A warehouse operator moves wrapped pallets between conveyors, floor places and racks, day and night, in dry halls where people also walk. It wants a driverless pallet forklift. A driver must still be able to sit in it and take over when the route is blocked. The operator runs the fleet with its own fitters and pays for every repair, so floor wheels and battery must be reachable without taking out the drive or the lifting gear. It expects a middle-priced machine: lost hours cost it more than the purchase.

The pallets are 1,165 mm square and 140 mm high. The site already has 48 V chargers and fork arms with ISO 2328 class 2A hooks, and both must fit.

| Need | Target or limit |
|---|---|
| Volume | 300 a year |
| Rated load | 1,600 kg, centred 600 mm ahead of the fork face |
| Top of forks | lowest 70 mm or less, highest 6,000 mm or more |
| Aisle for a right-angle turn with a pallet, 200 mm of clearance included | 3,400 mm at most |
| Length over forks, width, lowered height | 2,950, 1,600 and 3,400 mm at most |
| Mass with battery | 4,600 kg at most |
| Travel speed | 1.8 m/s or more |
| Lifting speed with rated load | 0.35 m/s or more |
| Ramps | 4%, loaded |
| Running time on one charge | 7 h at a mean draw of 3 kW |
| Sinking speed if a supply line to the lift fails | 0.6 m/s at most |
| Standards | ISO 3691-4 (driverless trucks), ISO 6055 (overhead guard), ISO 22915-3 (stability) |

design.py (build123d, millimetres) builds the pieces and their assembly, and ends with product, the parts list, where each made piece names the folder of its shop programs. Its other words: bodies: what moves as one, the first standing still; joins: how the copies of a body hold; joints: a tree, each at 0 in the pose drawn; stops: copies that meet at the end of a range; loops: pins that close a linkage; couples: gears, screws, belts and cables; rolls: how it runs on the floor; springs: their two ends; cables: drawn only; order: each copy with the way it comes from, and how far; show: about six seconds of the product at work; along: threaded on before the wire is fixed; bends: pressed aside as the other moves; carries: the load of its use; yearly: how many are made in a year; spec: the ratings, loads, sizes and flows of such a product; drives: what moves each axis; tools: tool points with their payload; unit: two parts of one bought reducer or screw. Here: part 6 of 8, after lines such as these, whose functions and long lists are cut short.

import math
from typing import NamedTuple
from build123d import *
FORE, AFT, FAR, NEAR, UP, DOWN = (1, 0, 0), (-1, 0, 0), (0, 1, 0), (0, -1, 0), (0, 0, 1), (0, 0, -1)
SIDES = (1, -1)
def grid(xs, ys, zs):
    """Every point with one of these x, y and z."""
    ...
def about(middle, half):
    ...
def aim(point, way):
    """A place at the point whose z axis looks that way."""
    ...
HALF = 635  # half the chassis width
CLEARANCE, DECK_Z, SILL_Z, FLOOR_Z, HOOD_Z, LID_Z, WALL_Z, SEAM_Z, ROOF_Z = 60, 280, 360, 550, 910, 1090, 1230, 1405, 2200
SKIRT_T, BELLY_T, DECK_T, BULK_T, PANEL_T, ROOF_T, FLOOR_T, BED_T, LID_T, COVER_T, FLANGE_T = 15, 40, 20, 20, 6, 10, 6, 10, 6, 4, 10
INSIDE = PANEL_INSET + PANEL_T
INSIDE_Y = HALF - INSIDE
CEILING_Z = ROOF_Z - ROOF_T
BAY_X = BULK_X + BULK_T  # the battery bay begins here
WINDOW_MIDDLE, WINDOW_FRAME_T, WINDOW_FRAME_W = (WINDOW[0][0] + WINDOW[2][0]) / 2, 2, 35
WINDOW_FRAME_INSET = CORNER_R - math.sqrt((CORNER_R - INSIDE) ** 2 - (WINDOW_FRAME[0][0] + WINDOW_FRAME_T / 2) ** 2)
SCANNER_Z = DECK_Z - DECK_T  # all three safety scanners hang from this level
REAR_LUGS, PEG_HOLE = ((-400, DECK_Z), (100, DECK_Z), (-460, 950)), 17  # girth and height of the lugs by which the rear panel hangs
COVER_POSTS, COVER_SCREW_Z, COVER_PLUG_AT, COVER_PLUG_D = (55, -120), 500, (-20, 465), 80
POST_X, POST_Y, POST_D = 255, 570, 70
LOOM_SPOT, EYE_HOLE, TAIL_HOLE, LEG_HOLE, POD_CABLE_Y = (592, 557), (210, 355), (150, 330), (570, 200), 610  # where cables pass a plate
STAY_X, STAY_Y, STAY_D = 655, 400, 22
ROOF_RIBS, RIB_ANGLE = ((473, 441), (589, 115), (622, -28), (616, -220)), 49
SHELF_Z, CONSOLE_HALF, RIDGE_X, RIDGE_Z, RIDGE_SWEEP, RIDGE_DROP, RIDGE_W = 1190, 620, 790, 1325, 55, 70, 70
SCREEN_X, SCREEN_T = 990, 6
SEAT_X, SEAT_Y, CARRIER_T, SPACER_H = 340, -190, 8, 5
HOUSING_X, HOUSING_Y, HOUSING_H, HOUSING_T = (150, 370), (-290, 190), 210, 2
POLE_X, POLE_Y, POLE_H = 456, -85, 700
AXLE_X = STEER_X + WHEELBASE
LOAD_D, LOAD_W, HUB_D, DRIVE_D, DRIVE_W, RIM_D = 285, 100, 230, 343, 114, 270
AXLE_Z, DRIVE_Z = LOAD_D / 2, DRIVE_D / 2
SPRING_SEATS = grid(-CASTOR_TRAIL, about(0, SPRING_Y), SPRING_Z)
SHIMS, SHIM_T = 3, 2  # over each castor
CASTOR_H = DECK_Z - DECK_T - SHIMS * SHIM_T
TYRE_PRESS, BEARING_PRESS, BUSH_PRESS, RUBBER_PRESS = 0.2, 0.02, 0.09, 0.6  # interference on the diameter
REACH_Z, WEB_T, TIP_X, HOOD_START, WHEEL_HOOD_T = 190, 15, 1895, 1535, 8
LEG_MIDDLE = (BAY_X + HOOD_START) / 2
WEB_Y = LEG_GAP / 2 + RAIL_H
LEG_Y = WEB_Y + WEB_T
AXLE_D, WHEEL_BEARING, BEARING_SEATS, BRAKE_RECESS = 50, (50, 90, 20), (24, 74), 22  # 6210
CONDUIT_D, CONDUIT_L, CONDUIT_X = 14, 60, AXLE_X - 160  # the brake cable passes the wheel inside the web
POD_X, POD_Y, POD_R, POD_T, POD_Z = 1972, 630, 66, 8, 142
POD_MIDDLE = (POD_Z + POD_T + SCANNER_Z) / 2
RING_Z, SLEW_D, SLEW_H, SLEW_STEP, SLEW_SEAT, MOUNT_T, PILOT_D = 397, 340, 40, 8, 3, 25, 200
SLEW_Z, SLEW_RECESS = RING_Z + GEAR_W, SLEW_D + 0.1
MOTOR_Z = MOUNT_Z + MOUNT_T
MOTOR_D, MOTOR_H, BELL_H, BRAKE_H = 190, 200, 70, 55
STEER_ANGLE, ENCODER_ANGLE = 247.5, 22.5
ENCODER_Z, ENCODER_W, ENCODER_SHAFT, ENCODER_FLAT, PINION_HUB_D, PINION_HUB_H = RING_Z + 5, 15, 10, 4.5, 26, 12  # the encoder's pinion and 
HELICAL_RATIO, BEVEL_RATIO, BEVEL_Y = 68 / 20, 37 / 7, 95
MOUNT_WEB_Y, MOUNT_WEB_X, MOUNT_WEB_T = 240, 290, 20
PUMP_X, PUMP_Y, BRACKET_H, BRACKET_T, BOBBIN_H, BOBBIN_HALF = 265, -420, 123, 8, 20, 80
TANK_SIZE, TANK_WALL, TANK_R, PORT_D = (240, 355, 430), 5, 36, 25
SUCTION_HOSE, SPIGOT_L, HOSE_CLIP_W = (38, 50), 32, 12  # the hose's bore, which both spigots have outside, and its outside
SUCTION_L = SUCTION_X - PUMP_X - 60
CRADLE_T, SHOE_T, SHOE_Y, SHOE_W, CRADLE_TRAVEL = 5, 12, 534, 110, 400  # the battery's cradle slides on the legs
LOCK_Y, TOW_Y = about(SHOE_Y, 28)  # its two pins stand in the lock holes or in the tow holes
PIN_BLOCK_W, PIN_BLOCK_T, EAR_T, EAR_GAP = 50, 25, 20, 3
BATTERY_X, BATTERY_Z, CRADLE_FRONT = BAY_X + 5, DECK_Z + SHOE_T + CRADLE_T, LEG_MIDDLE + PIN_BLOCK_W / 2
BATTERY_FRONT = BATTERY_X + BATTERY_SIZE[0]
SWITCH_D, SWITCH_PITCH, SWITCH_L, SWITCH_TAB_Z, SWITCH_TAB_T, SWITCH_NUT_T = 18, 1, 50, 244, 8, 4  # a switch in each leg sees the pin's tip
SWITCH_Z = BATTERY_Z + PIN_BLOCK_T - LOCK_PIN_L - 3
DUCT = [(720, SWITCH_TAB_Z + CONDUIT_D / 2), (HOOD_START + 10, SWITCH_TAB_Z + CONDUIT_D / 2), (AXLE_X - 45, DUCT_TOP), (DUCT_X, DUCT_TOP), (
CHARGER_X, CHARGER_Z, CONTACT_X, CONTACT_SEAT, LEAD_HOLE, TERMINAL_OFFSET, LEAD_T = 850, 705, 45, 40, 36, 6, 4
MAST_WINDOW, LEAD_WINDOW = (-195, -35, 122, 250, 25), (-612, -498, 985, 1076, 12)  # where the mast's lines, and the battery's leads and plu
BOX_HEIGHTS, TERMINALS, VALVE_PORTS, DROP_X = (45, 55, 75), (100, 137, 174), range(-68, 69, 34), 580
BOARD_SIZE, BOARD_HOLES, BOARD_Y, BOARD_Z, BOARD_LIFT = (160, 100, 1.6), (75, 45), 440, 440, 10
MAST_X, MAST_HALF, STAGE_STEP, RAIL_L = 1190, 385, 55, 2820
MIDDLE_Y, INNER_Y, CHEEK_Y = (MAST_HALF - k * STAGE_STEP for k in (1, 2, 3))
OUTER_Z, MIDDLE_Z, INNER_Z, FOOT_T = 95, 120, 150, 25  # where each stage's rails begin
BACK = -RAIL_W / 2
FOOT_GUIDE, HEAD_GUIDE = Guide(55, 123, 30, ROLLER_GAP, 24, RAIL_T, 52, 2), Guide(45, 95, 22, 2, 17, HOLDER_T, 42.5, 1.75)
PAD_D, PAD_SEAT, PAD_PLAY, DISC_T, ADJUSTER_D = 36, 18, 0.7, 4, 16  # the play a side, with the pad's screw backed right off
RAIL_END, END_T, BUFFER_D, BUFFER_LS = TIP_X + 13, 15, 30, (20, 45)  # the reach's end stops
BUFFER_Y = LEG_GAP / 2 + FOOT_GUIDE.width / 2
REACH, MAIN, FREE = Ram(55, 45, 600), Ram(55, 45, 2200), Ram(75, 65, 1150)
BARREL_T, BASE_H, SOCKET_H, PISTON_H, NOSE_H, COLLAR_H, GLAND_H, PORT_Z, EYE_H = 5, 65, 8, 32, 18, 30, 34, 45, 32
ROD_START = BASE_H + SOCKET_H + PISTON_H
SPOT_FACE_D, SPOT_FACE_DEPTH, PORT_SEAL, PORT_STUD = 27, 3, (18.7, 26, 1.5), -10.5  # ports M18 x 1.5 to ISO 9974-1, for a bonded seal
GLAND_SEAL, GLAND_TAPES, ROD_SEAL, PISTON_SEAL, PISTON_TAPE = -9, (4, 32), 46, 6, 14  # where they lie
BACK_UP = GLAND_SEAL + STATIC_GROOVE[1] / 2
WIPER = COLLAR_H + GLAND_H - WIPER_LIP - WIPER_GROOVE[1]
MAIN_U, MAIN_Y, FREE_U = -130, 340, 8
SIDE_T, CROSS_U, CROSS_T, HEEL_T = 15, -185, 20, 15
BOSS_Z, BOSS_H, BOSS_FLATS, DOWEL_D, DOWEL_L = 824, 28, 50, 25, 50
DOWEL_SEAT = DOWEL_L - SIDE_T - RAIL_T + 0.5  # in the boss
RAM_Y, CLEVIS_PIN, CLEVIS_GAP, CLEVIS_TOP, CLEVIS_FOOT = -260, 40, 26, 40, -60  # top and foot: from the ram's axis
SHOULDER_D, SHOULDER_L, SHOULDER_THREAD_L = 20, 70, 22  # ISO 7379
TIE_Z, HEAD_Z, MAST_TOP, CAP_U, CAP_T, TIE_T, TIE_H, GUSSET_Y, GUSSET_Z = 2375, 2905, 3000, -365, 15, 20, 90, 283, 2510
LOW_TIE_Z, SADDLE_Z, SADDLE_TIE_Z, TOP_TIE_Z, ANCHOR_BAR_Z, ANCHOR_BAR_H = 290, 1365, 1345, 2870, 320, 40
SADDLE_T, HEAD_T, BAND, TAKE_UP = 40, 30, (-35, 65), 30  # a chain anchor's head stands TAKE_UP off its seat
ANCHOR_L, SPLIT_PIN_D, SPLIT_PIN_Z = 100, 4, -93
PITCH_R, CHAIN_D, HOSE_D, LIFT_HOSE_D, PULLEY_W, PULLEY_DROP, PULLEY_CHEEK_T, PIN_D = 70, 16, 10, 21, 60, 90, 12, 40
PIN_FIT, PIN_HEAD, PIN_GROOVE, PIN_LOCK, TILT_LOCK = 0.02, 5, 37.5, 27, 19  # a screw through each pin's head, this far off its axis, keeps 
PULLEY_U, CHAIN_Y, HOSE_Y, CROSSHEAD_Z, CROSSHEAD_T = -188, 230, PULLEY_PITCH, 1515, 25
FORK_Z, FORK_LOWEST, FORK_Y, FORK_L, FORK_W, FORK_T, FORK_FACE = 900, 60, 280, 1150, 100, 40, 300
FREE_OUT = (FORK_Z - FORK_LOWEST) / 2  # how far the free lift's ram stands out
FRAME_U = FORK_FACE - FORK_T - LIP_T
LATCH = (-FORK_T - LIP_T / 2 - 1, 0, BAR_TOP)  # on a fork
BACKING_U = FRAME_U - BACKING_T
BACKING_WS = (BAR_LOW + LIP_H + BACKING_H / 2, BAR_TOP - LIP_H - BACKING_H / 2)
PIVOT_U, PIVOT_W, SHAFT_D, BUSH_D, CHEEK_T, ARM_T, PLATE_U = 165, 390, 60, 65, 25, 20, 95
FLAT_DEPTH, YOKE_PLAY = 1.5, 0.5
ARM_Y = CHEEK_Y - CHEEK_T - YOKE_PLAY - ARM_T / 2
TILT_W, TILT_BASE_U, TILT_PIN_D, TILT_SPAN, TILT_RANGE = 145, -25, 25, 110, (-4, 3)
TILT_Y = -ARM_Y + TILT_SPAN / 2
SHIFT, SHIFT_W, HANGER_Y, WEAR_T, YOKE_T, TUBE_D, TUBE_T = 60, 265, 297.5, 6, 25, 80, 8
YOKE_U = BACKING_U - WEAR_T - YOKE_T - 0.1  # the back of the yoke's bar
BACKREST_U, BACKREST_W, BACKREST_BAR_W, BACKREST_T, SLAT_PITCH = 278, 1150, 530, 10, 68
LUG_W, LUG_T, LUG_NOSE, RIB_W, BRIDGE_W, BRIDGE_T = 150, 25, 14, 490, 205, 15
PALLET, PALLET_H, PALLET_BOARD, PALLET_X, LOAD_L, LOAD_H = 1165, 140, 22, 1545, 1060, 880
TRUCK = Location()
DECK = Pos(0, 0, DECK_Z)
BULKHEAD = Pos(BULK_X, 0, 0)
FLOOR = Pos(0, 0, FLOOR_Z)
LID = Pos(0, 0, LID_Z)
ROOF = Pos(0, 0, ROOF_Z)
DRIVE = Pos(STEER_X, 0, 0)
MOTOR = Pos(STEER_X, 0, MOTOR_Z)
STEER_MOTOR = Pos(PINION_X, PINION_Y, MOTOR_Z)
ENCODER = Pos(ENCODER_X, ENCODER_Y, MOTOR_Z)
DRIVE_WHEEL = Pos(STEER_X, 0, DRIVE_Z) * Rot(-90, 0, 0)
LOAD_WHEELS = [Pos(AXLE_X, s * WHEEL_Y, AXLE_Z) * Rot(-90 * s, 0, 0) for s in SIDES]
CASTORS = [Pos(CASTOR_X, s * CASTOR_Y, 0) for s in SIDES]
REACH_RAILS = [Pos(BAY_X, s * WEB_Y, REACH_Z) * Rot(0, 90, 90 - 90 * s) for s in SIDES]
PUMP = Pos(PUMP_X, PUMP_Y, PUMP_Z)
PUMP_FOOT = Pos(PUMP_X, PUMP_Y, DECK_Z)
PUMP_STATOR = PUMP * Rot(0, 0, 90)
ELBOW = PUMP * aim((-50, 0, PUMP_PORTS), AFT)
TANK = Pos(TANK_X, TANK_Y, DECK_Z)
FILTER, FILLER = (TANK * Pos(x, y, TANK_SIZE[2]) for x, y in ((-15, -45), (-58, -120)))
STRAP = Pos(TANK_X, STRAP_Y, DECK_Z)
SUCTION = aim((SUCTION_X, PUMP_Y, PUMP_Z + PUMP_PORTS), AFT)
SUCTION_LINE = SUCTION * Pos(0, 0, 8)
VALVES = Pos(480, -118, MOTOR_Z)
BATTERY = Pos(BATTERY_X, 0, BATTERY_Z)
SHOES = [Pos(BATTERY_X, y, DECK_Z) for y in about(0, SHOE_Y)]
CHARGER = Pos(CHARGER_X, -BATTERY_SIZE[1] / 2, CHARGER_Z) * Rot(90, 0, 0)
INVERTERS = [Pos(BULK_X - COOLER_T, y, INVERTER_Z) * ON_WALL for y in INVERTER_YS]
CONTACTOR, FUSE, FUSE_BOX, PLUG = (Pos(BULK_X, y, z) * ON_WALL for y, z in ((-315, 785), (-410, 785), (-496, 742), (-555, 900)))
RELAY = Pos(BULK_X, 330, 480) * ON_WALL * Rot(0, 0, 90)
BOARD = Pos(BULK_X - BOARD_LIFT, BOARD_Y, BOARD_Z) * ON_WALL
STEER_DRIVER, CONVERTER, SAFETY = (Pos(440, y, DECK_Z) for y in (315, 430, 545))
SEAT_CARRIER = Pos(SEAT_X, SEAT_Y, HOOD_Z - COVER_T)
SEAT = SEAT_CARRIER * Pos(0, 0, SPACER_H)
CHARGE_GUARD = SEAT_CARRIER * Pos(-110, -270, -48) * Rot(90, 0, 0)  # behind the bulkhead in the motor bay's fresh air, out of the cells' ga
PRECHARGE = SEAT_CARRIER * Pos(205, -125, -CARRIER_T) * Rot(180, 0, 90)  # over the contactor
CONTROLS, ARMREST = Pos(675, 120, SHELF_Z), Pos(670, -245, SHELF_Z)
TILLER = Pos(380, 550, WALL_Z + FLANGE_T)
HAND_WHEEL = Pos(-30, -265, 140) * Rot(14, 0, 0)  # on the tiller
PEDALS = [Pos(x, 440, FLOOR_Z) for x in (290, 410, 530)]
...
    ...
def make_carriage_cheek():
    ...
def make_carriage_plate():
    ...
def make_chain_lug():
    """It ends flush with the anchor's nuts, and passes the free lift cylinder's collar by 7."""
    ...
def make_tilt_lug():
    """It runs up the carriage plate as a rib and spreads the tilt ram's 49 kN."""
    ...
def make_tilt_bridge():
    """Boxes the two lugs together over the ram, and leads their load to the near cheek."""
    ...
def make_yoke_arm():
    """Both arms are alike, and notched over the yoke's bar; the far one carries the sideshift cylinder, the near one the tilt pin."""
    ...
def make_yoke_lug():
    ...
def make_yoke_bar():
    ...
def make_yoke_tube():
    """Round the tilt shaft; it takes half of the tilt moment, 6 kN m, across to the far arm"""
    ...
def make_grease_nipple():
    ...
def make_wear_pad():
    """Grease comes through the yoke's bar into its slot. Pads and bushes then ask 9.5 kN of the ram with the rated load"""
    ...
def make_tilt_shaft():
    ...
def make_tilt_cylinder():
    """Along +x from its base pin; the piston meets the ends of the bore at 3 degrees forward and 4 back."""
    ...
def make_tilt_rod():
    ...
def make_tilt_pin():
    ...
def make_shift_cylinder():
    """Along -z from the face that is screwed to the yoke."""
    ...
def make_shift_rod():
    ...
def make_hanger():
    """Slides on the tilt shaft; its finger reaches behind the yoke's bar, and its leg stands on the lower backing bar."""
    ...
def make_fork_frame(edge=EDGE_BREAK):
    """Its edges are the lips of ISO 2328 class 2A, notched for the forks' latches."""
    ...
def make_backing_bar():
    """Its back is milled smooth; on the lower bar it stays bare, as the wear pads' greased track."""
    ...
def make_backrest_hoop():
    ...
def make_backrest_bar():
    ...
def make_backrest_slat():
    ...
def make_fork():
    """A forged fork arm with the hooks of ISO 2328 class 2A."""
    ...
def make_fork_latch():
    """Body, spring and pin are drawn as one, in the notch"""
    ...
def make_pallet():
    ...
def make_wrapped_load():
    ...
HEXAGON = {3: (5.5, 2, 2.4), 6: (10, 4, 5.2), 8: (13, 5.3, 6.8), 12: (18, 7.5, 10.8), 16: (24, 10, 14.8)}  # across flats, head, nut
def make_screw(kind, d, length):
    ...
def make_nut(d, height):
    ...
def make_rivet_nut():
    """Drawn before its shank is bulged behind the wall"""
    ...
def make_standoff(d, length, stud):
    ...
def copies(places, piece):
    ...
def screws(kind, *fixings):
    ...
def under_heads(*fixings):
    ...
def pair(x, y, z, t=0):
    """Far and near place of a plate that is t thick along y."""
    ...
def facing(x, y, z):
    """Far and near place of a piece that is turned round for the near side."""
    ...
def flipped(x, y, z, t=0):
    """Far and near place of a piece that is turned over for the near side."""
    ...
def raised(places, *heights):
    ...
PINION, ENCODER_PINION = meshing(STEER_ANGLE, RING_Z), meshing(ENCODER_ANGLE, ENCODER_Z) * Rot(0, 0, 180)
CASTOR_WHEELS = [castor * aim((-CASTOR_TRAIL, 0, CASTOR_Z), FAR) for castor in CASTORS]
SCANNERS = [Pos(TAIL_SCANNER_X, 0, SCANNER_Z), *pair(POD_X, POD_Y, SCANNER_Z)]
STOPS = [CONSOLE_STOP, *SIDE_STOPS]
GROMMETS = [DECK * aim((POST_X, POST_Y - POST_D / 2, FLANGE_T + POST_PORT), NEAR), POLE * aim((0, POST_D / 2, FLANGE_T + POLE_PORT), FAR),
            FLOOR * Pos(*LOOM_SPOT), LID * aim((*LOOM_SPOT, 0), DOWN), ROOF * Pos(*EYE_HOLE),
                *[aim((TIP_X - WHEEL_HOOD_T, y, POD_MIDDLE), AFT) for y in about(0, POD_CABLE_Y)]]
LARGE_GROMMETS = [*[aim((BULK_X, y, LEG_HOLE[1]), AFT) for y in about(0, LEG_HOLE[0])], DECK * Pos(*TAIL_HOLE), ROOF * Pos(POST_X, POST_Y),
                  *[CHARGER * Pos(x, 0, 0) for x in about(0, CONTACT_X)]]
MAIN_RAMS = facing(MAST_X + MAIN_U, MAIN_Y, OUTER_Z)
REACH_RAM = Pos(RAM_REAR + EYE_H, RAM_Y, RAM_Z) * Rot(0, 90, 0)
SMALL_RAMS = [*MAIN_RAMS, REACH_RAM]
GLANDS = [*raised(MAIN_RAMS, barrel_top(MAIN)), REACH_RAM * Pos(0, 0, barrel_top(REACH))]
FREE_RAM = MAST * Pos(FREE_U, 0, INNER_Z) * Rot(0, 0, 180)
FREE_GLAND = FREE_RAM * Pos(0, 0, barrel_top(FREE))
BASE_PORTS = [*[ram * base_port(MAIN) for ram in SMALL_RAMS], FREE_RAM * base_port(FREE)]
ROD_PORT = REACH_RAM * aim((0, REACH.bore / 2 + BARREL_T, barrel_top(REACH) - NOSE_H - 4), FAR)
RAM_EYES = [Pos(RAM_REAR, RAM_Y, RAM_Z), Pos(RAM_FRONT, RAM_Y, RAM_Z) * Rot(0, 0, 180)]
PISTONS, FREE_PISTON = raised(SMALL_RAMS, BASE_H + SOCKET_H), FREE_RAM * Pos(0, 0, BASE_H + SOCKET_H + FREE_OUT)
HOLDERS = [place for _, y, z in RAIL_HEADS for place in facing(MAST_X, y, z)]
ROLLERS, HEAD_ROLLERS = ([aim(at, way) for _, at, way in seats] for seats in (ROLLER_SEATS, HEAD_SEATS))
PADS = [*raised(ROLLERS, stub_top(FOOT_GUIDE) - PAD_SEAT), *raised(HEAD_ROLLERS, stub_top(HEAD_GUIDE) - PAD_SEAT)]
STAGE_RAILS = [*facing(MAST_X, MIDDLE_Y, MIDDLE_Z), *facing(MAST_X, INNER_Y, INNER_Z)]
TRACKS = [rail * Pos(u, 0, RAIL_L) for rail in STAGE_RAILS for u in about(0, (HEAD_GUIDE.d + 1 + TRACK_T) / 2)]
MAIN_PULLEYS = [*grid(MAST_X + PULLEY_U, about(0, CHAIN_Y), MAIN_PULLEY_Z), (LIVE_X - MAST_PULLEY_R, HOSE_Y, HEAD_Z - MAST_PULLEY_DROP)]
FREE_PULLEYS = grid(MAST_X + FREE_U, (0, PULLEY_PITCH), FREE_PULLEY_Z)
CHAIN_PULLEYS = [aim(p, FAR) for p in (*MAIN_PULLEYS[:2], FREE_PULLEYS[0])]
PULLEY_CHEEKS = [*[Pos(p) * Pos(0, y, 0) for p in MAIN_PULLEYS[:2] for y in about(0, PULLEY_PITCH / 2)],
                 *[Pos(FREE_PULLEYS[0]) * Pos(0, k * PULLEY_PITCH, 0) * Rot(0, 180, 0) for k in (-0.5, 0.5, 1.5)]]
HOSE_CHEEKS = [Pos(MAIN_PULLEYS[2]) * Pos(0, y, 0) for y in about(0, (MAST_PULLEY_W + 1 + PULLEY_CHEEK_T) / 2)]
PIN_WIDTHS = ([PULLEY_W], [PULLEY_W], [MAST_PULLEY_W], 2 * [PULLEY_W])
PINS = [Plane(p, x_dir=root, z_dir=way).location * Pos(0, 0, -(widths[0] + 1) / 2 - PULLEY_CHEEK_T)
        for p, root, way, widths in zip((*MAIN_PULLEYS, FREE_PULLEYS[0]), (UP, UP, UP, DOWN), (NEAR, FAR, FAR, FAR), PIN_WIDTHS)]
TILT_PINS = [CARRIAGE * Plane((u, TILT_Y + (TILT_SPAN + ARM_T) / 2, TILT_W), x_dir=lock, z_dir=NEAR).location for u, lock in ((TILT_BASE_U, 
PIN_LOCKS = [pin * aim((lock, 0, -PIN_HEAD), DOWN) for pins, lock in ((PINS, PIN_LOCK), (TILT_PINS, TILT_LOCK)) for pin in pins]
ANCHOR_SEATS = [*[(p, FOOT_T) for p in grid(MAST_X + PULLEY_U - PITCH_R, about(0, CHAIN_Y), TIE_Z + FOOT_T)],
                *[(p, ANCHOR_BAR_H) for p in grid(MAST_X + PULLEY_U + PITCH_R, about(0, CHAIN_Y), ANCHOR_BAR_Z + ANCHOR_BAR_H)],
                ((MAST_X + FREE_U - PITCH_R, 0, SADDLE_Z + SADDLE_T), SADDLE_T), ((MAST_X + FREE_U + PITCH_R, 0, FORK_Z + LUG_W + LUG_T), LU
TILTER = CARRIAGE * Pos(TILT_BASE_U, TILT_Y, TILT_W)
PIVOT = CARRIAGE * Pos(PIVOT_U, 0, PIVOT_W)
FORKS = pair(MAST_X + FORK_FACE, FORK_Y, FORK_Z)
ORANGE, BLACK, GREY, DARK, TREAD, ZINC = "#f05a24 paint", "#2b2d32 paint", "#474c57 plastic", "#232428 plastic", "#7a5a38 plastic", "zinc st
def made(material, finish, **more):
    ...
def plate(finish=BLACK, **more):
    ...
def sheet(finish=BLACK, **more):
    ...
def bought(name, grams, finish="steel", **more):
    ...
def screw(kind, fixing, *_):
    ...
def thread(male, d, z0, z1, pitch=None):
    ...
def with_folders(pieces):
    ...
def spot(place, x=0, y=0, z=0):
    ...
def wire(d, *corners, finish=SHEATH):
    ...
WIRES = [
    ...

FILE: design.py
    wire(5, spot(COMPUTER, -80, 85, 9), spot(COMPUTER, -135, 85, 9), (125, -380, 2209), spot(BEACON, -30, 20, 12)),
    wire(5, spot(COMPUTER, -80, 98, 9), spot(COMPUTER, -138, 98, 9), spot(SPOT, 27, 0, 15), spot(SPOT, 10, 0, 15)),
    wire(6, spot(COMPUTER, -80, 110, 9), spot(COMPUTER, -130, 110, 9), (135, 300, 2222), spot(EYE, 45, 0, 30), spot(EYE, 45, 0, -32), spot(EYE, 22, 0, -32)),
    wire(5, spot(COMPUTER, 0, 30, 75), spot(AERIAL, z=-14)),
]

if __name__ == "__main__":
    assembly = Compound(children=[
        TRUCK * make_skirt(),  # Skirt-1
        Pos(0, 0, CLEARANCE) * make_belly_plate(),  # Belly plate-1
        Pos(0, 0, CLEARANCE + BELLY_T) * make_counterweight(),  # Counterweight-1
        Pos(0, 0, CLEARANCE + BELLY_T) * make_near_counterweight(),  # Near counterweight-1
        DECK * make_deck(),  # Deck-1
        BULKHEAD * make_bulkhead(),  # Bulkhead-1
        Pos(BAY_X, 0, DECK_Z) * make_battery_bed(),  # Battery bed-1
        *copies(REACH_RAILS, make_reach_rail()),  # Reach rail
        *copies(RAIL_STOPS, make_rail_stop()),  # Rail stop
        *screws("ISO4762", RAIL_STOP_FIX),  # Rail stop screw
        *copies([aim(p, AFT) for p in grid(RAIL_END, about(0, BUFFER_Y), REACH_Z)], make_buffer(BUFFER_LS[0])),  # Front buffer
        *copies([aim(p, FORE) for p in grid(BAY_X, about(0, BUFFER_Y), REACH_Z)], make_buffer(BUFFER_LS[1])),  # Rear buffer
        *copies(pair(AXLE_X, WEB_Y, 0, WEB_T), make_leg_web()),  # Leg web
        *copies(facing(LEG_MIDDLE, HALF, 0), make_leg_shell()),  # Leg shell
        *copies(pair(AXLE_X, LEG_Y, 0, HALF - LEG_Y), make_wheel_hood()),  # Wheel hood
        *copies(pair(AXLE_X, HALF - PANEL_T, 0, PANEL_T), make_hood_cheek()),  # Hood cheek
        *copies(LOAD_WHEELS, make_load_axle()),  # Load axle
        *copies([aim(p, FORE) for p in grid(CONDUIT_X, about(0, WEB_Y + CONDUIT_D / 2), AXLE_Z)], make_brake_conduit()),  # Brake conduit
        *copies(pair(AXLE_X, POD_CABLE_Y, 0), make_scanner_conduit()),  # Scanner conduit
        *copies([aim((x, s * POD_CABLE_Y, z), way) for (x, z), way in ((DUCT[0], AFT), (DUCT[-1], DOWN)) for s in SIDES], make_conduit_bush()),  # Conduit bush
        *copies(pair(CRADLE_FRONT + CRADLE_TRAVEL, SHOE_Y, DECK_Z), make_cradle_stop()),  # Cradle stop
        *copies(pair(MOUNT_WEB_X, MOUNT_WEB_Y, DECK_Z), make_mount_web()),  # Mount web
        *copies([Pos(p) for p in FLOOR_FIX.points], make_floor_pillar()),  # Floor pillar
        *copies(RAM_EYES, make_clevis()),  # Clevis
        Pos(AXLE_X, HALF - PANEL_T, 0) * make_wheel_cover(),  # Wheel cover-1
        Pos(AXLE_X, PANEL_T - HALF, 0) * make_near_wheel_cover(),  # Near wheel cover-1
        *screws("ISO10642", *COVER_FIX),  # Wheel cover screw
        *copies(flipped(POD_X, POD_Y, SCANNER_Z, POD_T), make_pod_plate()),  # Pod plate
        *copies(flipped(POD_X, POD_Y, POD_Z, POD_T), make_pod_sole()),  # Pod sole
        *copies(SCANNERS[1:], make_pod_wall()),  # Pod wall
        *copies(flipped(TIP_X, POD_Y, POD_MIDDLE), make_pod_back()),  # Pod back
        *screws("ISO4762", POD_FIX),  # Pod screw
        *copies([Pos(p) for p in STOP_FIX.points], make_tip_stop()),  # Tip stop
        *screws("ISO4762", STOP_FIX, CASTOR_FIX),  # Tip stop screw
        TRUCK * make_side_panel(),  # Side panel-1
        TRUCK * make_rear_panel(),  # Rear panel-1
        TRUCK * make_far_panel(),  # Far panel-1
        Pos(0, INSIDE_Y, 0) * make_battery_panel(),  # Battery panel-1
        *copies([girth(s, z, INSIDE) for s, z in REAR_LUGS], make_panel_lug()),  # Panel lug
        girth(*REAR_LUGS[2], INSIDE) * make_peg_lug(),  # Peg lug-1
        *copies([girth(s, COVER_SCREW_Z, INSIDE + COVER_T) for s in COVER_POSTS], make_cover_post()),  # Cover post
        *screws("ISO7380", *PANEL_FIX),  # Panel screw
        *screws("ISO4762", LUG_FIX),  # Lug screw
        TRUCK * make_rear_cover(),  # Rear cover-1
        *screws("ISO7380", *REAR_COVER_FIX),  # Rear cover screw
        COVER_PLUG * make_cover_plug(),  # Cover plug-1
        Pos(0, 0, SEAM_Z - FLANGE_T) * make_panel_flange(),  # Panel flange-1
        Pos(0, 0, SEAM_Z) * make_pillar_flange(),  # Pillar flange-1
        *screws("ISO4762", PILLAR_FIX),  # Pillar screw
        TRUCK * make_guard_pillar(),  # Guard pillar-1
        girth(-WINDOW_MIDDLE, 0, WINDOW_FRAME_INSET) * make_window_frame(),  # Window frame-1
        girth(-535, SEAM_Z + 20, INSIDE) * make_rear_rib(),  # Rear rib-1
        Pos(0, -INSIDE_Y, SEAM_Z) * make_front_rib(),  # Front rib-1
        *copies([aim(p, FAR) for p in LINING_FIX.points], make_lining_boss()),  # Lining boss
        TRUCK * make_pillar_lining(),  # Pillar lining-1
        *screws("ISO7380", LINING_FIX),  # Lining screw
        TRUCK * make_roof_band(),  # Roof band-1
        ROOF * make_roof_bow(),  # Roof bow-1
        ROOF * make_roof_plate(),  # Roof plate-1
        Pos(45, -130, CEILING_Z) * Rot(0, 0, 41) * make_roof_beam(),  # Roof beam-1
        *copies([Pos(x, y, CEILING_Z) * Rot(0, 0, RIB_ANGLE) for x, y in ROOF_RIBS], make_roof_rib()),  # Roof rib
        Pos(POST_X, POST_Y, DECK_Z + FLANGE_T) * make_post(),  # Post-1
        *copies([Pos(POST_X, POST_Y, z) for z in (DECK_Z, CEILING_Z - FLANGE_T)], make_post_flange()),  # Post flange
        *screws("ISO4762", POST_FIX[0]),  # Post foot screw
        *screws("ISO4762", POST_FIX[1]),  # Post head screw
        Pos(STAY_X, STAY_Y, CEILING_Z) * make_slim_post(),  # Slim post-1
        aim((STAY_X, STAY_Y, LID_Z), DOWN) * make_screw("ISO4026", 6, 20),  # Slim post stud-1
        *screws("ISO7380", STAY_FIX),  # Slim post screw
        ROOF * make_roof_housing(),  # Roof housing-1
        *copies([Pos(x, 0, ROOF_Z) for x in (HOUSING_X[0] - HOUSING_T, HOUSING_X[1])], make_housing_end()),  # Housing end
        *screws("ISO7380", HOUSING_FIX),  # Housing screw
        POLE * Pos(0, 0, FLANGE_T) * make_scanner_pole(),  # Scanner pole-1
        *copies(raised([POLE], 0, FLANGE_T + POLE_H), make_pole_flange()),  # Pole flange
        *screws("ISO4762", POLE_FIX),  # Pole screw
        *copies(GROMMETS, make_grommet()),  # Grommet
        BULKHEAD * make_edge_trim(MAST_WINDOW),  # Edge trim-1
        BULKHEAD * make_edge_trim(LEAD_WINDOW),  # Lead trim-1
        *copies(LARGE_GROMMETS, make_grommet(40)),  # Large grommet
        TRUCK * make_motor_hood(),  # Motor hood-1
        Pos(0, 0, HOOD_Z) * make_service_lid(),  # Service lid-1
        *copies([Pos(p) * Pos(0, 0, HATCH_FIX.grip) for p in HATCH_FIX.points], make_thumb_screw(HATCH_FIX, 28, 16)),  # Thumb screw
        TRUCK * make_console(),  # Console-1
        *copies([Pos(p) for p in CONSOLE_FIX.points], make_standoff(6, SHELF_Z - COVER_T - LID_Z - LID_T, 8)),  # Console standoff
        *screws("ISO7380", CONSOLE_FIX),  # Console screw
        TRUCK * make_dash(),  # Dash-1
        *copies([*[aim(p, NEAR) for p in DASH_FIX.points], *[aim(p, DOWN) for p in FILTER_FIX.points]], make_rivet_nut()),  # Rivet nut
        *screws("ISO7380", DASH_FIX),  # Dash screw
        BULKHEAD * make_wall_lining(),  # Wall lining-1
        TRUCK * make_kick_lining(),  # Kick lining-1
        *screws("ISO7380", WALL_FIX),  # Wall screw
        LID * make_battery_lid(),  # Battery lid-1
        *screws("ISO4762", LID_FIX),  # Lid screw
        Pos(SCREEN_X, 0, LID_Z) * make_screen(),  # Screen-1
        *screws("ISO7380", SCREEN_FIX),  # Screen screw
        FLOOR * make_floor_plate(),  # Floor plate-1
        FLOOR * make_floor_mat(),  # Floor mat-1
        *screws("ISO7380", FLOOR_FIX),  # Floor screw
        Pos(0, 0, SILL_Z) * make_step_riser(),  # Step riser-1
        Pos(0, 0, SILL_Z) * make_step_tread(),  # Step tread-1
        Pos(0, 0, SILL_Z) * make_step_mat(),  # Step mat-1
        SEAT_CARRIER * make_seat_carrier(),  # Seat carrier-1
        *screws("ISO4762", CARRIER_FIX),  # Carrier screw
        *copies([Pos(p) for p in SEAT_FIX.points], make_ring(8.4, 18, SPACER_H, 0.2)),  # Seat spacer
        SEAT * make_seat_suspension(),  # Seat suspension-1
        *screws("ISO4762", SEAT_FIX),  # Suspension screw
        SEAT * make_seat(),  # Seat-1
        *screws("ISO4762", CUSHION_FIX),  # Seat screw
        TILLER * make_tiller_bracket(),  # Tiller bracket-1
        TILLER * make_tiller(),  # Tiller-1
        TILLER * HAND_WHEEL * make_hand_wheel(),  # Hand wheel-1
        *screws("ISO4762", TILLER_FIX),  # Tiller screw
        CONTROLS * make_controls(),  # Controls-1
        ARMREST * make_armrest(),  # Armrest-1
        *screws("ISO7380", CONTROLS_FIX, ARMREST_FIX),  # Controls screw
        *copies(under_heads(*REAR_COVER_FIX, LINING_FIX, CONSOLE_FIX, WALL_FIX, SCREEN_FIX, CONTROLS_FIX, ARMREST_FIX, *PANEL_FIX), make_ring(6.6, 22, WASHER_T, 0.1)),  # Cover washer
        *copies(PEDALS, make_pedal()),  # Pedal
        *screws("ISO7380", PEDAL_FIX),  # Pedal screw
        *copies(STOPS, make_stop_button()),  # Stop button
        *copies([p * Pos(0, 0, -t) for p, t in zip(STOPS, (COVER_T, PANEL_T, PANEL_T))], make_button_nut()),  # Button nut
        *copies(LOAD_WHEELS, make_wheel_hub()),  # Wheel hub
        *copies(LOAD_WHEELS, make_tyre(HUB_D, LOAD_D, LOAD_W)),  # Load tyre
        *copies(raised(LOAD_WHEELS, *BEARING_SEATS), make_wheel_bearing(True)),  # Wheel bearing inner ring
        *copies(raised(LOAD_WHEELS, *BEARING_SEATS), make_wheel_bearing(False)),  # Wheel bearing outer ring
        *copies(raised(LOAD_WHEELS, BEARING_SEATS[1] + WHEEL_BEARING[2] + 0.25), make_circlip(47, 57, 2)),  # Axle circlip
        *copies(LOAD_WHEELS, make_wheel_brake()),  # Wheel brake
        *screws("ISO4762", *WHEEL_BRAKE_FIX),  # Wheel brake screw
        DRIVE_WHEEL * make_drive_rim(),  # Drive rim-1
        DRIVE_WHEEL * Pos(0, 0, -DRIVE_W / 2) * make_tyre(RIM_D, DRIVE_D, DRIVE_W),  # Drive tyre-1
        *screws("ISO4017", RIM_FIX),  # Wheel bolt
        *copies(CASTORS, make_castor_plate()),  # Castor plate
        *copies(CASTORS, make_castor_fork()),  # Castor fork
        *copies(CASTORS, make_castor_arm()),  # Castor arm
        *copies(CASTOR_WHEELS, make_castor_wheel()),  # Castor wheel
        *copies([castor * Pos(seat) for castor in CASTORS for seat in SPRING_SEATS], make_castor_spring()),  # Castor spring
        *copies(raised(CASTORS, *[CASTOR_H + k * SHIM_T for k in range(SHIMS)]), make_castor_shim()),  # Castor shim
        DRIVE * make_gearbox(),  # Gearbox-1
        DRIVE * make_input_pinion(),  # Input pinion-1
        DRIVE * Pos(0, BEVEL_Y, 0) * make_bevel_shaft(),  # Bevel shaft-1
        DRIVE_WHEEL * make_output_shaft(),  # Output shaft-1
        DRIVE * Pos(0, 0, RING_Z) * Rot(0, 0, STEER_ANGLE) * make_gear_ring(),  # Gear ring-1
        DRIVE * Pos(0, 0, SLEW_Z) * make_slewing_inner_ring(),  # Slewing inner ring-1
        DRIVE * Pos(0, 0, SLEW_Z) * make_slewing_outer_ring(),  # Slewing outer ring-1
        *screws("ISO4762", RING_FIX),  # Ring screw
        *screws("ISO4762", SLEW_FIX),  # Slewing screw
        MOTOR * make_motor_mount(),  # Motor mount-1
        *screws("ISO4762", MOUNT_FIX),  # Mount bolt
        MOTOR * make_traction_motor(),  # Traction motor-1
        MOTOR * Pos(0, 0, MOTOR_H) * make_end_bell(),  # Traction end bell-1
        MOTOR * make_traction_rotor(),  # Traction rotor-1
        *screws("ISO4762", MOTOR_FIX),  # Motor bolt
        MOTOR * Pos(0, 0, MOTOR_H + BELL_H) * make_parking_brake(),  # Parking brake-1
        MOTOR * Pos(0, 0, MOTOR_H + BELL_H + 0.3) * make_brake_disc(),  # Brake disc-1
        *screws("ISO4762", BRAKE_FIX),  # Brake screw
        STEER_MOTOR * make_steering_motor(),  # Steering motor-1
        PINION * Pos(0, 0, MOTOR_Z - RING_Z) * make_steering_shaft(),  # Steering shaft-1
        *screws("ISO4762", STEER_FIX),  # Steering screw
        PINION * make_steering_pinion(),  # Steering pinion-1
        PINION * make_key(),  # Key-1
        PINION * Pos(0, 0, -3) * make_ring(8.4, 36, 3),  # Pinion washer-1
        *screws("ISO4762", PINION_FIX),  # Pinion screw
        ENCODER * make_steering_encoder(),  # Steering encoder-1
        ENCODER_PINION * Pos(0, 0, MOTOR_Z - ENCODER_Z) * make_encoder_shaft(),  # Encoder shaft-1
        ENCODER_PINION * make_encoder_pinion(),  # Encoder pinion-1
        ENCODER_PINION * aim((ENCODER_FLAT + 8 - 0.02, 0, -PINION_HUB_H / 2), FORE) * make_screw("ISO4026", 4, 8),  # Pinion set screw-1
        *screws("ISO4762", ENCODER_FIX),  # Encoder screw
        PUMP_FOOT * make_pump_bracket(),  # Pump bracket-1
        *screws("ISO4762", BRACKET_FIX),  # Bracket screw
        *copies([Pos(p) * Pos(0, 0, -BOBBIN_H) for p in BOBBIN_FIX.points], make_rubber_mount()),  # Rubber mount
        PUMP_STATOR * make_pump_motor(),  # Pump motor-1
        PUMP * Pos(0, 0, MOTOR_H) * make_end_bell(braked=False),  # Pump end bell-1
        *screws("ISO4762", BOBBIN_FIX),  # Pump motor screw
        PUMP * make_gear_pump(),  # Gear pump-1
        ELBOW * make_pump_elbow(),  # Pump elbow-1
        *screws("ISO4762", PUMP_FIX),  # Pump screw
        TANK * make_oil_tank(),  # Oil tank-1
        TANK * Pos(0, TANK_SIZE[1] / 2, 0) * make_tank_stop(),  # Tank stop-1
        STRAP * make_tank_strap(),  # Tank strap-1
        *screws("ISO4762", *STRAP_FIX),  # Strap screw
        FILTER * make_return_filter(),  # Return filter-1
        *screws("ISO4762", FILTER_FIX),  # Filter screw
        FILLER * make_filler_cap(),  # Filler cap-1
        SUCTION * make_suction_fitting(),  # Suction fitting-1

        SUCTION_LINE * make_ring(*SUCTION_HOSE, SUCTION_L),  # Suction hose-1
        *copies(raised([SUCTION_LINE], HOSE_CLIP_W, SUCTION_L - HOSE_CLIP_W), make_hose_clip()),  # Hose clip
        VALVES * make_valve_block(),  # Valve block-1
        *screws("ISO4762", VALVE_FIX),  # Valve screw
        BATTERY * make_battery_tray(),  # Battery tray-1
        BATTERY * make_battery_cells(),  # Battery cells-1
        BATTERY * make_battery_cradle(),  # Battery cradle-1
        *copies(SHOES, make_cradle_shoe()),  # Cradle shoe
        *screws("ISO10642", SHOE_FIX),  # Shoe screw
        *copies(pair(LEG_MIDDLE, SHOE_Y, BATTERY_Z), make_pin_block()),  # Pin block
        *copies(pair(LEG_MIDDLE, LOCK_Y, BATTERY_Z + PIN_BLOCK_T), make_lock_pin()),  # Cradle pin
        *copies(facing(LEG_MIDDLE, TOW_Y, BATTERY_Z + PIN_BLOCK_T + EAR_GAP), make_tow_ear()),  # Tow ear
        *copies(facing(LEG_MIDDLE, LOCK_Y, SWITCH_TAB_Z), make_switch_tab()),  # Switch tab
        *copies(pair(LEG_MIDDLE, LOCK_Y, SWITCH_Z), make_lock_switch()),  # Lock switch
        *copies(pair(LEG_MIDDLE, LOCK_Y, SWITCH_TAB_Z - SWITCH_TAB_T), make_switch_nut()),  # Switch nut
        *copies(pair(BATTERY_FRONT, SHOE_Y, BATTERY_Z), make_battery_lock()),  # Battery lock
        *screws("ISO4762", LOCK_FIX),  # Lock screw
        CHARGER * make_charge_frame(),  # Charge frame-1
        CHARGER * make_contact_base(),  # Contact base-1
        *copies([CHARGER * Pos(x, 0, CONTACT_SEAT) for x in about(0, CONTACT_X)], make_contact_bar()),  # Contact bar
        *screws("ISO10642", TERMINAL_FIX),  # Terminal screw
        *copies([aim(p, FAR) for p in TERMINAL_FIX.points], make_ring(8.4, 22, LEAD_T, 0.2)),  # Terminal lug
        *copies([aim(p, FAR) * Pos(0, 0, LEAD_T) for p in TERMINAL_FIX.points], make_nut(8, HEXAGON[8][2])),  # Terminal nut
        *screws("ISO4762", CHARGER_FIX),  # Charge frame screw
        *screws("ISO7380", CONTACT_FIX),  # Contact screw
        BULKHEAD * make_cooling_plate(),  # Cooling plate-1
        *screws("ISO4762", COOLER_FIX),  # Cooling plate screw
        *copies(INVERTERS, make_inverter()),  # Inverter
        *screws("ISO4762", INVERTER_FIX),  # Inverter screw
        CONTACTOR * make_contactor(),  # Contactor-1
        FUSE * make_fuse(),  # Fuse-1
        PLUG * make_battery_plug(),  # Battery plug-1
        FUSE_BOX * make_fuse_box(),  # Fuse box-1
        RELAY * make_fuse_box(),  # Valve relay-1
        CHARGE_GUARD * make_charge_guard(),  # Charge guard-1
        PRECHARGE * make_fuse_box(),  # Precharge relay-1
        *screws("ISO7380", PRECHARGE_FIX),  # Precharge screw
        *screws("ISO4762", CONTACTOR_FIX, FUSE_FIX, FUSE_BOX_FIX, PLUG_FIX, CHARGE_GUARD_FIX, RELAY_FIX),  # Switchgear screw
        STEER_DRIVER * make_control_box(100, BOX_HEIGHTS[0], 8),  # Steering controller-1
        CONVERTER * make_control_box(100, BOX_HEIGHTS[1], 9),  # Converter-1
        SAFETY * make_control_box(100, BOX_HEIGHTS[2]),  # Safety controller-1
        *screws("ISO4762", BOX_FIX),  # Box screw
        BOARD * make_valve_board(),  # Valve board-1
        *copies([aim(p, AFT) for p in BOARD_FIX.points], make_standoff(3, BOARD_LIFT, 6)),  # Board standoff
        *screws("ISO4762", BOARD_FIX),  # Board screw
        HOOD_FAN * make_fan(tapped=True),  # Hood fan-1
        *screws("ISO7380", HOOD_FAN_FIX),  # Hood fan screw
        SIDE_FAN * make_fan(),  # Side fan-1
        *screws("ISO4762", SIDE_FAN_FIX),  # Side fan screw
        HORN * make_horn(),  # Horn-1
        *screws("ISO4762", HORN_FIX),  # Horn screw
        COMPUTER * make_computer(),  # Navigation computer-1
        *screws("ISO7380", COMPUTER_FIX),  # Computer screw
        *copies(SCANNERS, make_safety_scanner()),  # Safety scanner
        *copies(SCANNERS, make_scanner_window()),  # Scanner window
        *screws("ISO4762", TAIL_SCANNER_FIX),  # Tail scanner screw
        *screws("ISO7380", POD_SCANNER_FIX),  # Pod scanner screw
        NAVIGATOR * make_navigation_scanner(),  # Navigation scanner-1
        *screws("ISO4762", NAVIGATOR_FIX),  # Navigation screw
        *copies([BEACON, *[p * Pos(0, 58, 0) for p in LAMPS]], make_beacon()),  # Beacon
        *screws("ISO4762", BEACON_FIX, LAMP_FIX),  # Beacon screw
        *copies(LAMPS, make_lamp_bracket()),  # Lamp bracket
        *screws("ISO4762", *LAMP_BRACKET_FIX),  # Lamp bracket screw
        SPOT * make_spot_lamp(),  # Spot lamp-1
        *screws("ISO7380", SPOT_FIX),  # Spot lamp screw
        EYE * make_obstacle_camera(),  # Obstacle camera-1
        *screws("ISO7380", EYE_FIX),  # Obstacle camera screw
        AERIAL * make_aerial(),  # Aerial-1
        AERIAL * Pos(0, 0, -HOUSING_T - 8) * make_nut(16, 8),  # Aerial nut-1
        *copies(RANGERS, make_position_encoder()),  # Position encoder
        *screws("ISO4762", *RANGER_FIX),  # Position encoder screw
        PALLET_EYE * make_pallet_camera(),  # Pallet camera-1
        *screws("ISO4762", PALLET_EYE_FIX),  # Pallet camera screw
        *copies(SMALL_RAMS, make_cylinder_base()),  # Cylinder base
        *copies(raised(MAIN_RAMS, BASE_H), make_main_barrel()),  # Main barrel
        REACH_RAM * Pos(0, 0, BASE_H) * make_reach_barrel(),  # Reach barrel-1
        *copies(GLANDS, make_gland_collar()),  # Gland collar
        *copies(GLANDS, make_gland()),  # Gland
        *copies(raised(GLANDS, GLAND_SEAL), make_o_ring(MAIN.bore - 4, 2.5)),  # Bore seal
        *copies(raised(GLANDS, BACK_UP), make_back_up_ring(MAIN)),  # Back-up ring
        *copies(raised(GLANDS, ROD_SEAL), make_rod_seal(MAIN)),  # Rod seal
        *copies(raised(GLANDS, WIPER), make_wiper(MAIN)),  # Wiper
        *copies(raised(GLANDS, *GLAND_TAPES), make_guide_tape(MAIN.rod)),  # Rod tape
        *copies(PISTONS, make_piston()),  # Piston
        *copies(raised(PISTONS, PISTON_SEAL), make_piston_seal(MAIN)),  # Piston seal
        *copies(raised(PISTONS, PISTON_TAPE), make_guide_tape(MAIN.bore, -1)),  # Piston tape
        *copies(raised(MAIN_RAMS, ROD_START), make_main_rod()),  # Main rod
        REACH_RAM * Pos(0, 0, ROD_START) * make_reach_rod(),  # Reach rod-1
        *copies(RAM_EYES, make_rod_eye()),  # Rod eye
        *copies(raised(RAM_EYES, CLEVIS_TOP), make_shoulder_screw()),  # Shoulder screw
        FREE_RAM * make_free_base(),  # Free base-1
        FREE_RAM * Pos(0, 0, BASE_H) * make_free_barrel(),  # Free barrel-1
        FREE_GLAND * make_free_collar(),  # Free collar-1
        FREE_GLAND * make_free_gland(),  # Free gland-1
        FREE_GLAND * Pos(0, 0, GLAND_SEAL) * make_o_ring(FREE.bore - 4, 2.5),  # Free bore seal-1
        FREE_GLAND * Pos(0, 0, BACK_UP) * make_back_up_ring(FREE),  # Free back-up ring-1
        FREE_GLAND * Pos(0, 0, ROD_SEAL) * make_rod_seal(FREE),  # Free rod seal-1
        FREE_GLAND * Pos(0, 0, WIPER) * make_wiper(FREE),  # Free wiper-1
        *copies(raised([FREE_GLAND], *GLAND_TAPES), make_guide_tape(FREE.rod)),  # Free rod tape
        FREE_PISTON * make_free_piston(),  # Free piston-1
        FREE_PISTON * Pos(0, 0, PISTON_SEAL) * make_piston_seal(FREE),  # Free piston seal-1
        FREE_PISTON * Pos(0, 0, PISTON_TAPE) * make_guide_tape(FREE.bore, -1),  # Free piston tape-1
        FREE_RAM * Pos(0, 0, ROD_START + FREE_OUT) * make_free_rod(),  # Free rod-1
        *copies(BASE_PORTS[:2], make_rupture_valve()),  # Rupture valve
        BASE_PORTS[2] * make_port_fitting(),  # Port fitting-1
        BASE_PORTS[3] * make_free_rupture_valve(),  # Free rupture valve-1
        *copies(BASE_PORTS, make_ring(*PORT_SEAL, 0.1)),  # Port seal
        ROD_PORT * make_weld_nipple(),  # Weld nipple-1
        MANIFOLD * make_lift_manifold(),  # Lift manifold-1
        *screws("ISO4762", MANIFOLD_FIX),  # Manifold screw
        *screws("ISO4017", BASE_FIX),  # Base bolt
        *screws("ISO4017", HEAD_FIX, CROSSHEAD_FIX),  # Rod bolt
        *copies(ROLLERS, make_roller_stub()),  # Roller stub
        *copies(ROLLERS, make_roller_race(FOOT_GUIDE)),  # Roller race
        *copies(ROLLERS, make_roller(FOOT_GUIDE)),  # Roller
        *copies(raised(ROLLERS, FOOT_GUIDE.shoulder + FOOT_GUIDE.race + 0.15), make_circlip(FOOT_GUIDE.groove, 63, FOOT_GUIDE.clip)),  # Roller circlip
        *copies(HOLDERS, make_head_carrier()),  # Head carrier
        *screws("ISO10642", *OUTER_HOLDER_FIX),  # Outer carrier screw
        *screws("ISO10642", *MIDDLE_HOLDER_FIX),  # Middle carrier screw
        *copies(HEAD_ROLLERS, make_head_stub()),  # Head stub
        *copies(HEAD_ROLLERS, make_roller_race(HEAD_GUIDE)),  # Head race
        *copies(HEAD_ROLLERS, make_roller(HEAD_GUIDE)),  # Head roller
        *copies(raised(HEAD_ROLLERS, HEAD_GUIDE.shoulder + HEAD_GUIDE.race + 0.15), make_circlip(HEAD_GUIDE.groove, 52, HEAD_GUIDE.clip)),  # Head circlip
        *copies(PADS, make_slide_pad()),  # Slide pad
        *copies(PADS, make_pad_disc()),  # Pad disc
        *copies([pad * aim((0, 0, 0.02 - 16), DOWN) for pad in PADS], make_screw("ISO4026", ADJUSTER_D, 16)),  # Pad screw
        *copies(CHAIN_PULLEYS, make_chain_pulley()),  # Chain pulley
        *copies(CHAIN_PULLEYS, make_pulley_race()),  # Pulley race
        aim(MAIN_PULLEYS[2], FAR) * make_mast_hose_pulley(),  # Mast hose pulley-1
        aim(FREE_PULLEYS[1], FAR) * make_hose_pulley(),  # Hose pulley-1
        *copies(CLAMPS, make_hose_clamp()),  # Hose clamp
        *screws("ISO4762", *CLAMP_FIX),  # Hose clamp screw
        CLAMPS[0] * make_clamp_bar(),  # Clamp bar-1
        Pos(CLAMPS[4].position) * make_hose_gate(),  # Hose gate-1
        *copies(PULLEY_CHEEKS, make_pulley_cheek()),  # Pulley cheek
        *copies(HOSE_CHEEKS, make_hose_cheek()),  # Hose cheek
        *copies(PINS[:2], make_pulley_pin()),  # Pulley pin
        PINS[2] * make_hose_pin(),  # Hose pin-1
        PINS[3] * make_crosshead_pin(),  # Crosshead pin-1
        *copies([p * Pos(0, 0, pin_grip(*widths) + 0.05) for p, widths in zip(PINS, PIN_WIDTHS)], make_circlip(PIN_GROOVE, 47, 1.75)),  # Pin circlip
        *copies(PIN_LOCKS, make_screw("ISO10642", 6, 16)),  # Pin screw
        *copies([Pos(p) * Pos(0, 0, TAKE_UP) for p, _ in ANCHOR_SEATS], make_chain_anchor()),  # Chain anchor
        *copies([Pos(p) for p, _ in ANCHOR_SEATS], make_nut(16, 8)),  # Anchor jam nut
        *copies([Pos(p) * Pos(0, 0, -t) * Rot(180, 0, 0) for p, t in ANCHOR_SEATS], make_nut(16, HEXAGON[16][2])),  # Anchor nut
        *copies([Pos(p) * aim((0, 0, TAKE_UP + SPLIT_PIN_Z), FAR) for p, _ in ANCHOR_SEATS], make_split_pin()),  # Split pin
        MAST * make_reach_side(),  # Reach side-1
        MAST * make_near_reach_side(),  # Near reach side-1
        MAST * Pos(CROSS_U, 0, 0) * make_reach_beam(),  # Reach beam-1
        *copies(BOSSES, make_mast_boss()),  # Mast boss
        *copies(raised(BOSSES, DOWEL_SEAT), make_mast_dowel()),  # Mast dowel
        *screws("ISO4762", *BOSS_RING_FIX),  # Boss screw
        *screws("ISO4017", *BOSS_FIX),  # Mast bolt
        *screws("ISO4017", HEEL_FIX),  # Heel bolt
        *copies(facing(MAST_X, MAST_HALF, OUTER_Z), make_outer_rail()),  # Outer rail
        MAST * Pos(0, 0, OUTER_Z) * make_outer_foot(),  # Outer foot-1
        MAST * Pos(CROSS_U, 0, 0) * make_heel_plate(),  # Heel plate-1
        MAST * Pos(0, 0, BOSS_Z + 150) * make_low_tie(),  # Low tie-1
        MAST * Pos(0, 0, TIE_Z) * make_anchor_tie(),  # Anchor tie-1
        MAST * Pos(0, 0, TIE_Z) * make_tie_band(),  # Tie band-1
        *copies(pair(MAST_X, MAST_HALF, 0, 4), make_cylinder_guard()),  # Cylinder guard
        *copies(pair(MAST_X, MAST_HALF, 0, 4), make_rod_guard()),  # Rod guard
        Pos(MAST_X, MAST_HALF, MAST_TOP) * make_head_plate(),  # Head plate-1
        Pos(MAST_X, -MAST_HALF, MAST_TOP) * make_near_head_plate(),  # Near head plate-1
        MAST * Pos(CAP_U + 5, 0, MAST_TOP - 5) * make_head_beam(),  # Head beam-1
        *copies(STAGE_RAILS, make_stage_rail()),  # Stage rail
        *copies(TRACKS, make_track_strip()),  # Track strip
        MAST * Pos(0, 0, MIDDLE_Z) * make_middle_foot(),  # Middle foot-1
        MAST * Pos(0, 0, HEAD_Z) * make_middle_head(),  # Middle head-1
        *copies(pair(MAST_X, GUSSET_Y, GUSSET_Z, CAP_T), make_head_gusset()),  # Head gusset
        MAST * Pos(PULLEY_U, 0, GUSSET_Z + 5) * make_middle_tie(),  # Middle tie-1
        MAST * Pos(0, 0, INNER_Z) * make_inner_foot(),  # Inner foot-1
        MAST * Pos(BACK, 0, INNER_Z) * make_foot_rib(),  # Foot rib-1
        MAST * Pos(BACK, 0, LOW_TIE_Z) * make_inner_low_tie(),  # Inner low tie-1
        MAST * Pos(BACK, 0, SADDLE_TIE_Z) * make_saddle_tie(),  # Saddle tie-1
        MAST * Pos(BACK, 0, TOP_TIE_Z) * make_inner_tie(),  # Inner tie-1
        *copies(CARRIAGE_STOPS, make_carriage_stop()),  # Carriage stop
        *screws("ISO10642", CARRIAGE_STOP_FIX),  # Carriage stop screw
        *copies(pair(MAST_X, CHAIN_Y, ANCHOR_BAR_Z), make_anchor_bar()),  # Anchor bar
        MAST * Pos(0, 0, SADDLE_Z) * make_saddle(),  # Saddle-1
        *screws("ISO4017", SADDLE_FIX),  # Saddle screw
        MAST * Pos(FREE_U, 0, SADDLE_Z + SADDLE_T / 2) * make_saddle_strap(),  # Saddle strap-1
        *screws("ISO4762", *SADDLE_STRAP_FIX),  # Saddle strap screw
        MAST * Pos(FREE_U, 0, CROSSHEAD_Z + FREE_OUT) * make_crosshead(),  # Crosshead-1
        *copies(pair(MAST_X, CHEEK_Y - CHEEK_T, FORK_Z, CHEEK_T), make_carriage_cheek()),  # Carriage cheek
        CARRIAGE * Pos(PLATE_U, 0, 0) * make_carriage_plate(),  # Carriage plate-1
        CARRIAGE * Pos(FREE_U + PITCH_R, 0, LUG_W) * make_chain_lug(),  # Chain lug-1

        *copies([TILTER * Pos(0, y, 0) for y in (TILT_SPAN / 2, -TILT_SPAN / 2 - YOKE_PLAY)], make_tilt_lug()),  # Tilt lug
        TILTER * Pos(0, 0, BRIDGE_W - TILT_W) * make_tilt_bridge(),  # Tilt bridge-1
        SELECTOR * make_selector_valve(),  # Selector valve-1
        *screws("ISO4762", SELECTOR_FIX),  # Selector screw
        *copies([PIVOT * aim((0, s * y, 0), (0, s, 0)) for y in (CHEEK_Y - CHEEK_T, HANGER_Y - CHEEK_T / 2) for s in SIDES], make_ring(SHAFT_D + BUSH_PRESS, BUSH_D + BUSH_PRESS, CHEEK_T)),  # Shaft bush
        PIVOT * Rot(-90, 0, 0) * make_tilt_shaft(),  # Tilt shaft-1
        *copies([PIVOT * Pos(0, y, 0) for y in about(0, ARM_Y)], make_yoke_arm()),  # Yoke arm
        *copies([PIVOT * Pos(0, y, SHAFT_D / 2 - FLAT_DEPTH + 20 - 0.02) for y in about(0, ARM_Y)], make_screw("ISO4026", 10, 20)),  # Shaft set screw
        CARRIAGE * Pos(PIVOT_U, TILT_Y + TILT_SPAN / 2, TILT_W) * make_yoke_lug(),  # Yoke lug-1
        CARRIAGE * Pos(YOKE_U, 0, BACKING_WS[0]) * make_yoke_bar(),  # Yoke bar-1
        PIVOT * aim((0, ARM_T / 2 - ARM_Y, 0), FAR) * make_yoke_tube(),  # Yoke tube-1
        *copies(WEAR_PADS, make_wear_pad()),  # Wear pad
        *screws("ISO10642", WEAR_FIX),  # Wear pad screw
        *copies([aim(p, AFT) for p in NIPPLE_FIX.points], make_grease_nipple()),  # Grease nipple
        TILTER * make_tilt_cylinder(),  # Tilt cylinder-1
        TILTER * make_tilt_rod(),  # Tilt rod-1
        *copies(TILT_PINS, make_tilt_pin()),  # Tilt pin
        SHIFTER * make_shift_cylinder(),  # Shift cylinder-1
        SHIFTER * make_shift_rod(),  # Shift rod-1
        *screws("ISO4762", SHIFT_FIX),  # Shift cylinder screw
        *screws("ISO4762", SHIFT_ROD_FIX),  # Shift rod screw
        *copies([PIVOT * Pos(0, y, 0) for y in about(0, HANGER_Y)], make_hanger()),  # Hanger
        CARRIAGE * Pos(FRAME_U, 0, 0) * make_fork_frame(),  # Fork frame-1
        *copies([CARRIAGE * Pos(BACKING_U, 0, w) for w in BACKING_WS], make_backing_bar()),  # Backing bar
        BACKREST * make_backrest_hoop(),  # Backrest hoop-1
        BACKREST * Pos(0, 0, BACKREST_BAR_W) * make_backrest_bar(),  # Backrest bar-1
        *copies([BACKREST * Pos(0, k * SLAT_PITCH, BACKREST_BAR_W + BACKREST_T) for k in range(-5, 6)], make_backrest_slat()),  # Backrest slat
        *screws("ISO4762", *BACKREST_FIX),  # Backrest screw
        *copies(FORKS, make_fork()),  # Fork
        *copies([f * Pos(LATCH) for f in FORKS], make_fork_latch()),  # Fork latch
        Pos(PALLET_X, 0, FORK_Z) * make_pallet(),  # Pallet-1
        Pos(PALLET_X, 0, FORK_Z + PALLET_BOARD) * make_wrapped_load(),  # Wrapped load-1
    ])

product = {
    "name": "Autonomous reach truck (driverless pallet forklift robot), 1,600 kg",
    "yearly": 300,
    "pieces": with_folders({
        # frame and legs
        "Skirt": plate(),
        "Belly plate": plate(),
        "Counterweight": sheet(),
        "Near counterweight": sheet(),
        "Deck": plate(),
        "Bulkhead": plate(),
        "Battery bed": plate(),
        "Reach rail": plate(),
        "Rail stop": plate(),
        "Rail stop screw": screw("ISO4762", RAIL_STOP_FIX),
        **{name: bought(f"polyurethane buffer {BUFFER_D} x {length}, stud M8", 15 + length, "black rubber", material="rubber", threads=[thread(True, 8, 0, -12)])
           for name, length in zip(("Front buffer", "Rear buffer"), BUFFER_LS)},
        "Leg web": plate(),
        "Leg shell": sheet(),
        "Wheel hood": sheet(),
        "Hood cheek": sheet(),
        "Load axle": plate(),
        "Brake conduit": sheet(),
        "Scanner conduit": sheet(),
        "Conduit bush": bought("knurled brass end bush for conduit of 10 bore", 5, "brass", material="brass"),
        "Cradle stop": sheet(),
        "Mount web": plate(),
        "Floor pillar": sheet(),
        "Clevis": plate(threads=[thread(False, 16, CLEVIS_TOP - SHOULDER_L, CLEVIS_FOOT)]),
        "Wheel cover": sheet(),
        "Near wheel cover": sheet(),
        "Wheel cover screw": screw("ISO10642", *COVER_FIX),
        "Pod plate": sheet(),
        "Pod sole": sheet(),
        "Pod wall": sheet(),
        "Pod back": sheet(),
        "Pod screw": screw("ISO4762", POD_FIX),
        "Tip stop": plate(ZINC),
        "Tip stop screw": screw("ISO4762", STOP_FIX),
        # panels and guard
        "Side panel": sheet(ORANGE),
        "Rear panel": sheet(ORANGE),
        "Far panel": sheet(ORANGE),
        "Battery panel": sheet(ORANGE),
        "Panel lug": sheet(ORANGE),
        "Peg lug": sheet(ORANGE),
        "Cover post": sheet(),
        "Panel screw": screw("ISO7380", *PANEL_FIX),
        "Lug screw": screw("ISO4762", LUG_FIX),
        "Rear cover": made("ABS", GREY),
        "Rear cover screw": screw("ISO7380", *REAR_COVER_FIX),
        "Cover plug": bought(f"rubber blanking plug for a hole of {COVER_PLUG_D}", 40, GREY, material="rubber"),
        "Panel flange": sheet(ORANGE),
        "Pillar flange": sheet(ORANGE),
        "Pillar screw": screw("ISO4762", PILLAR_FIX),
        "Guard pillar": plate(ORANGE),
        "Rear rib": sheet(ORANGE),
        "Front rib": sheet(ORANGE),
        "Lining boss": sheet(ORANGE),
        "Window frame": sheet(ORANGE),
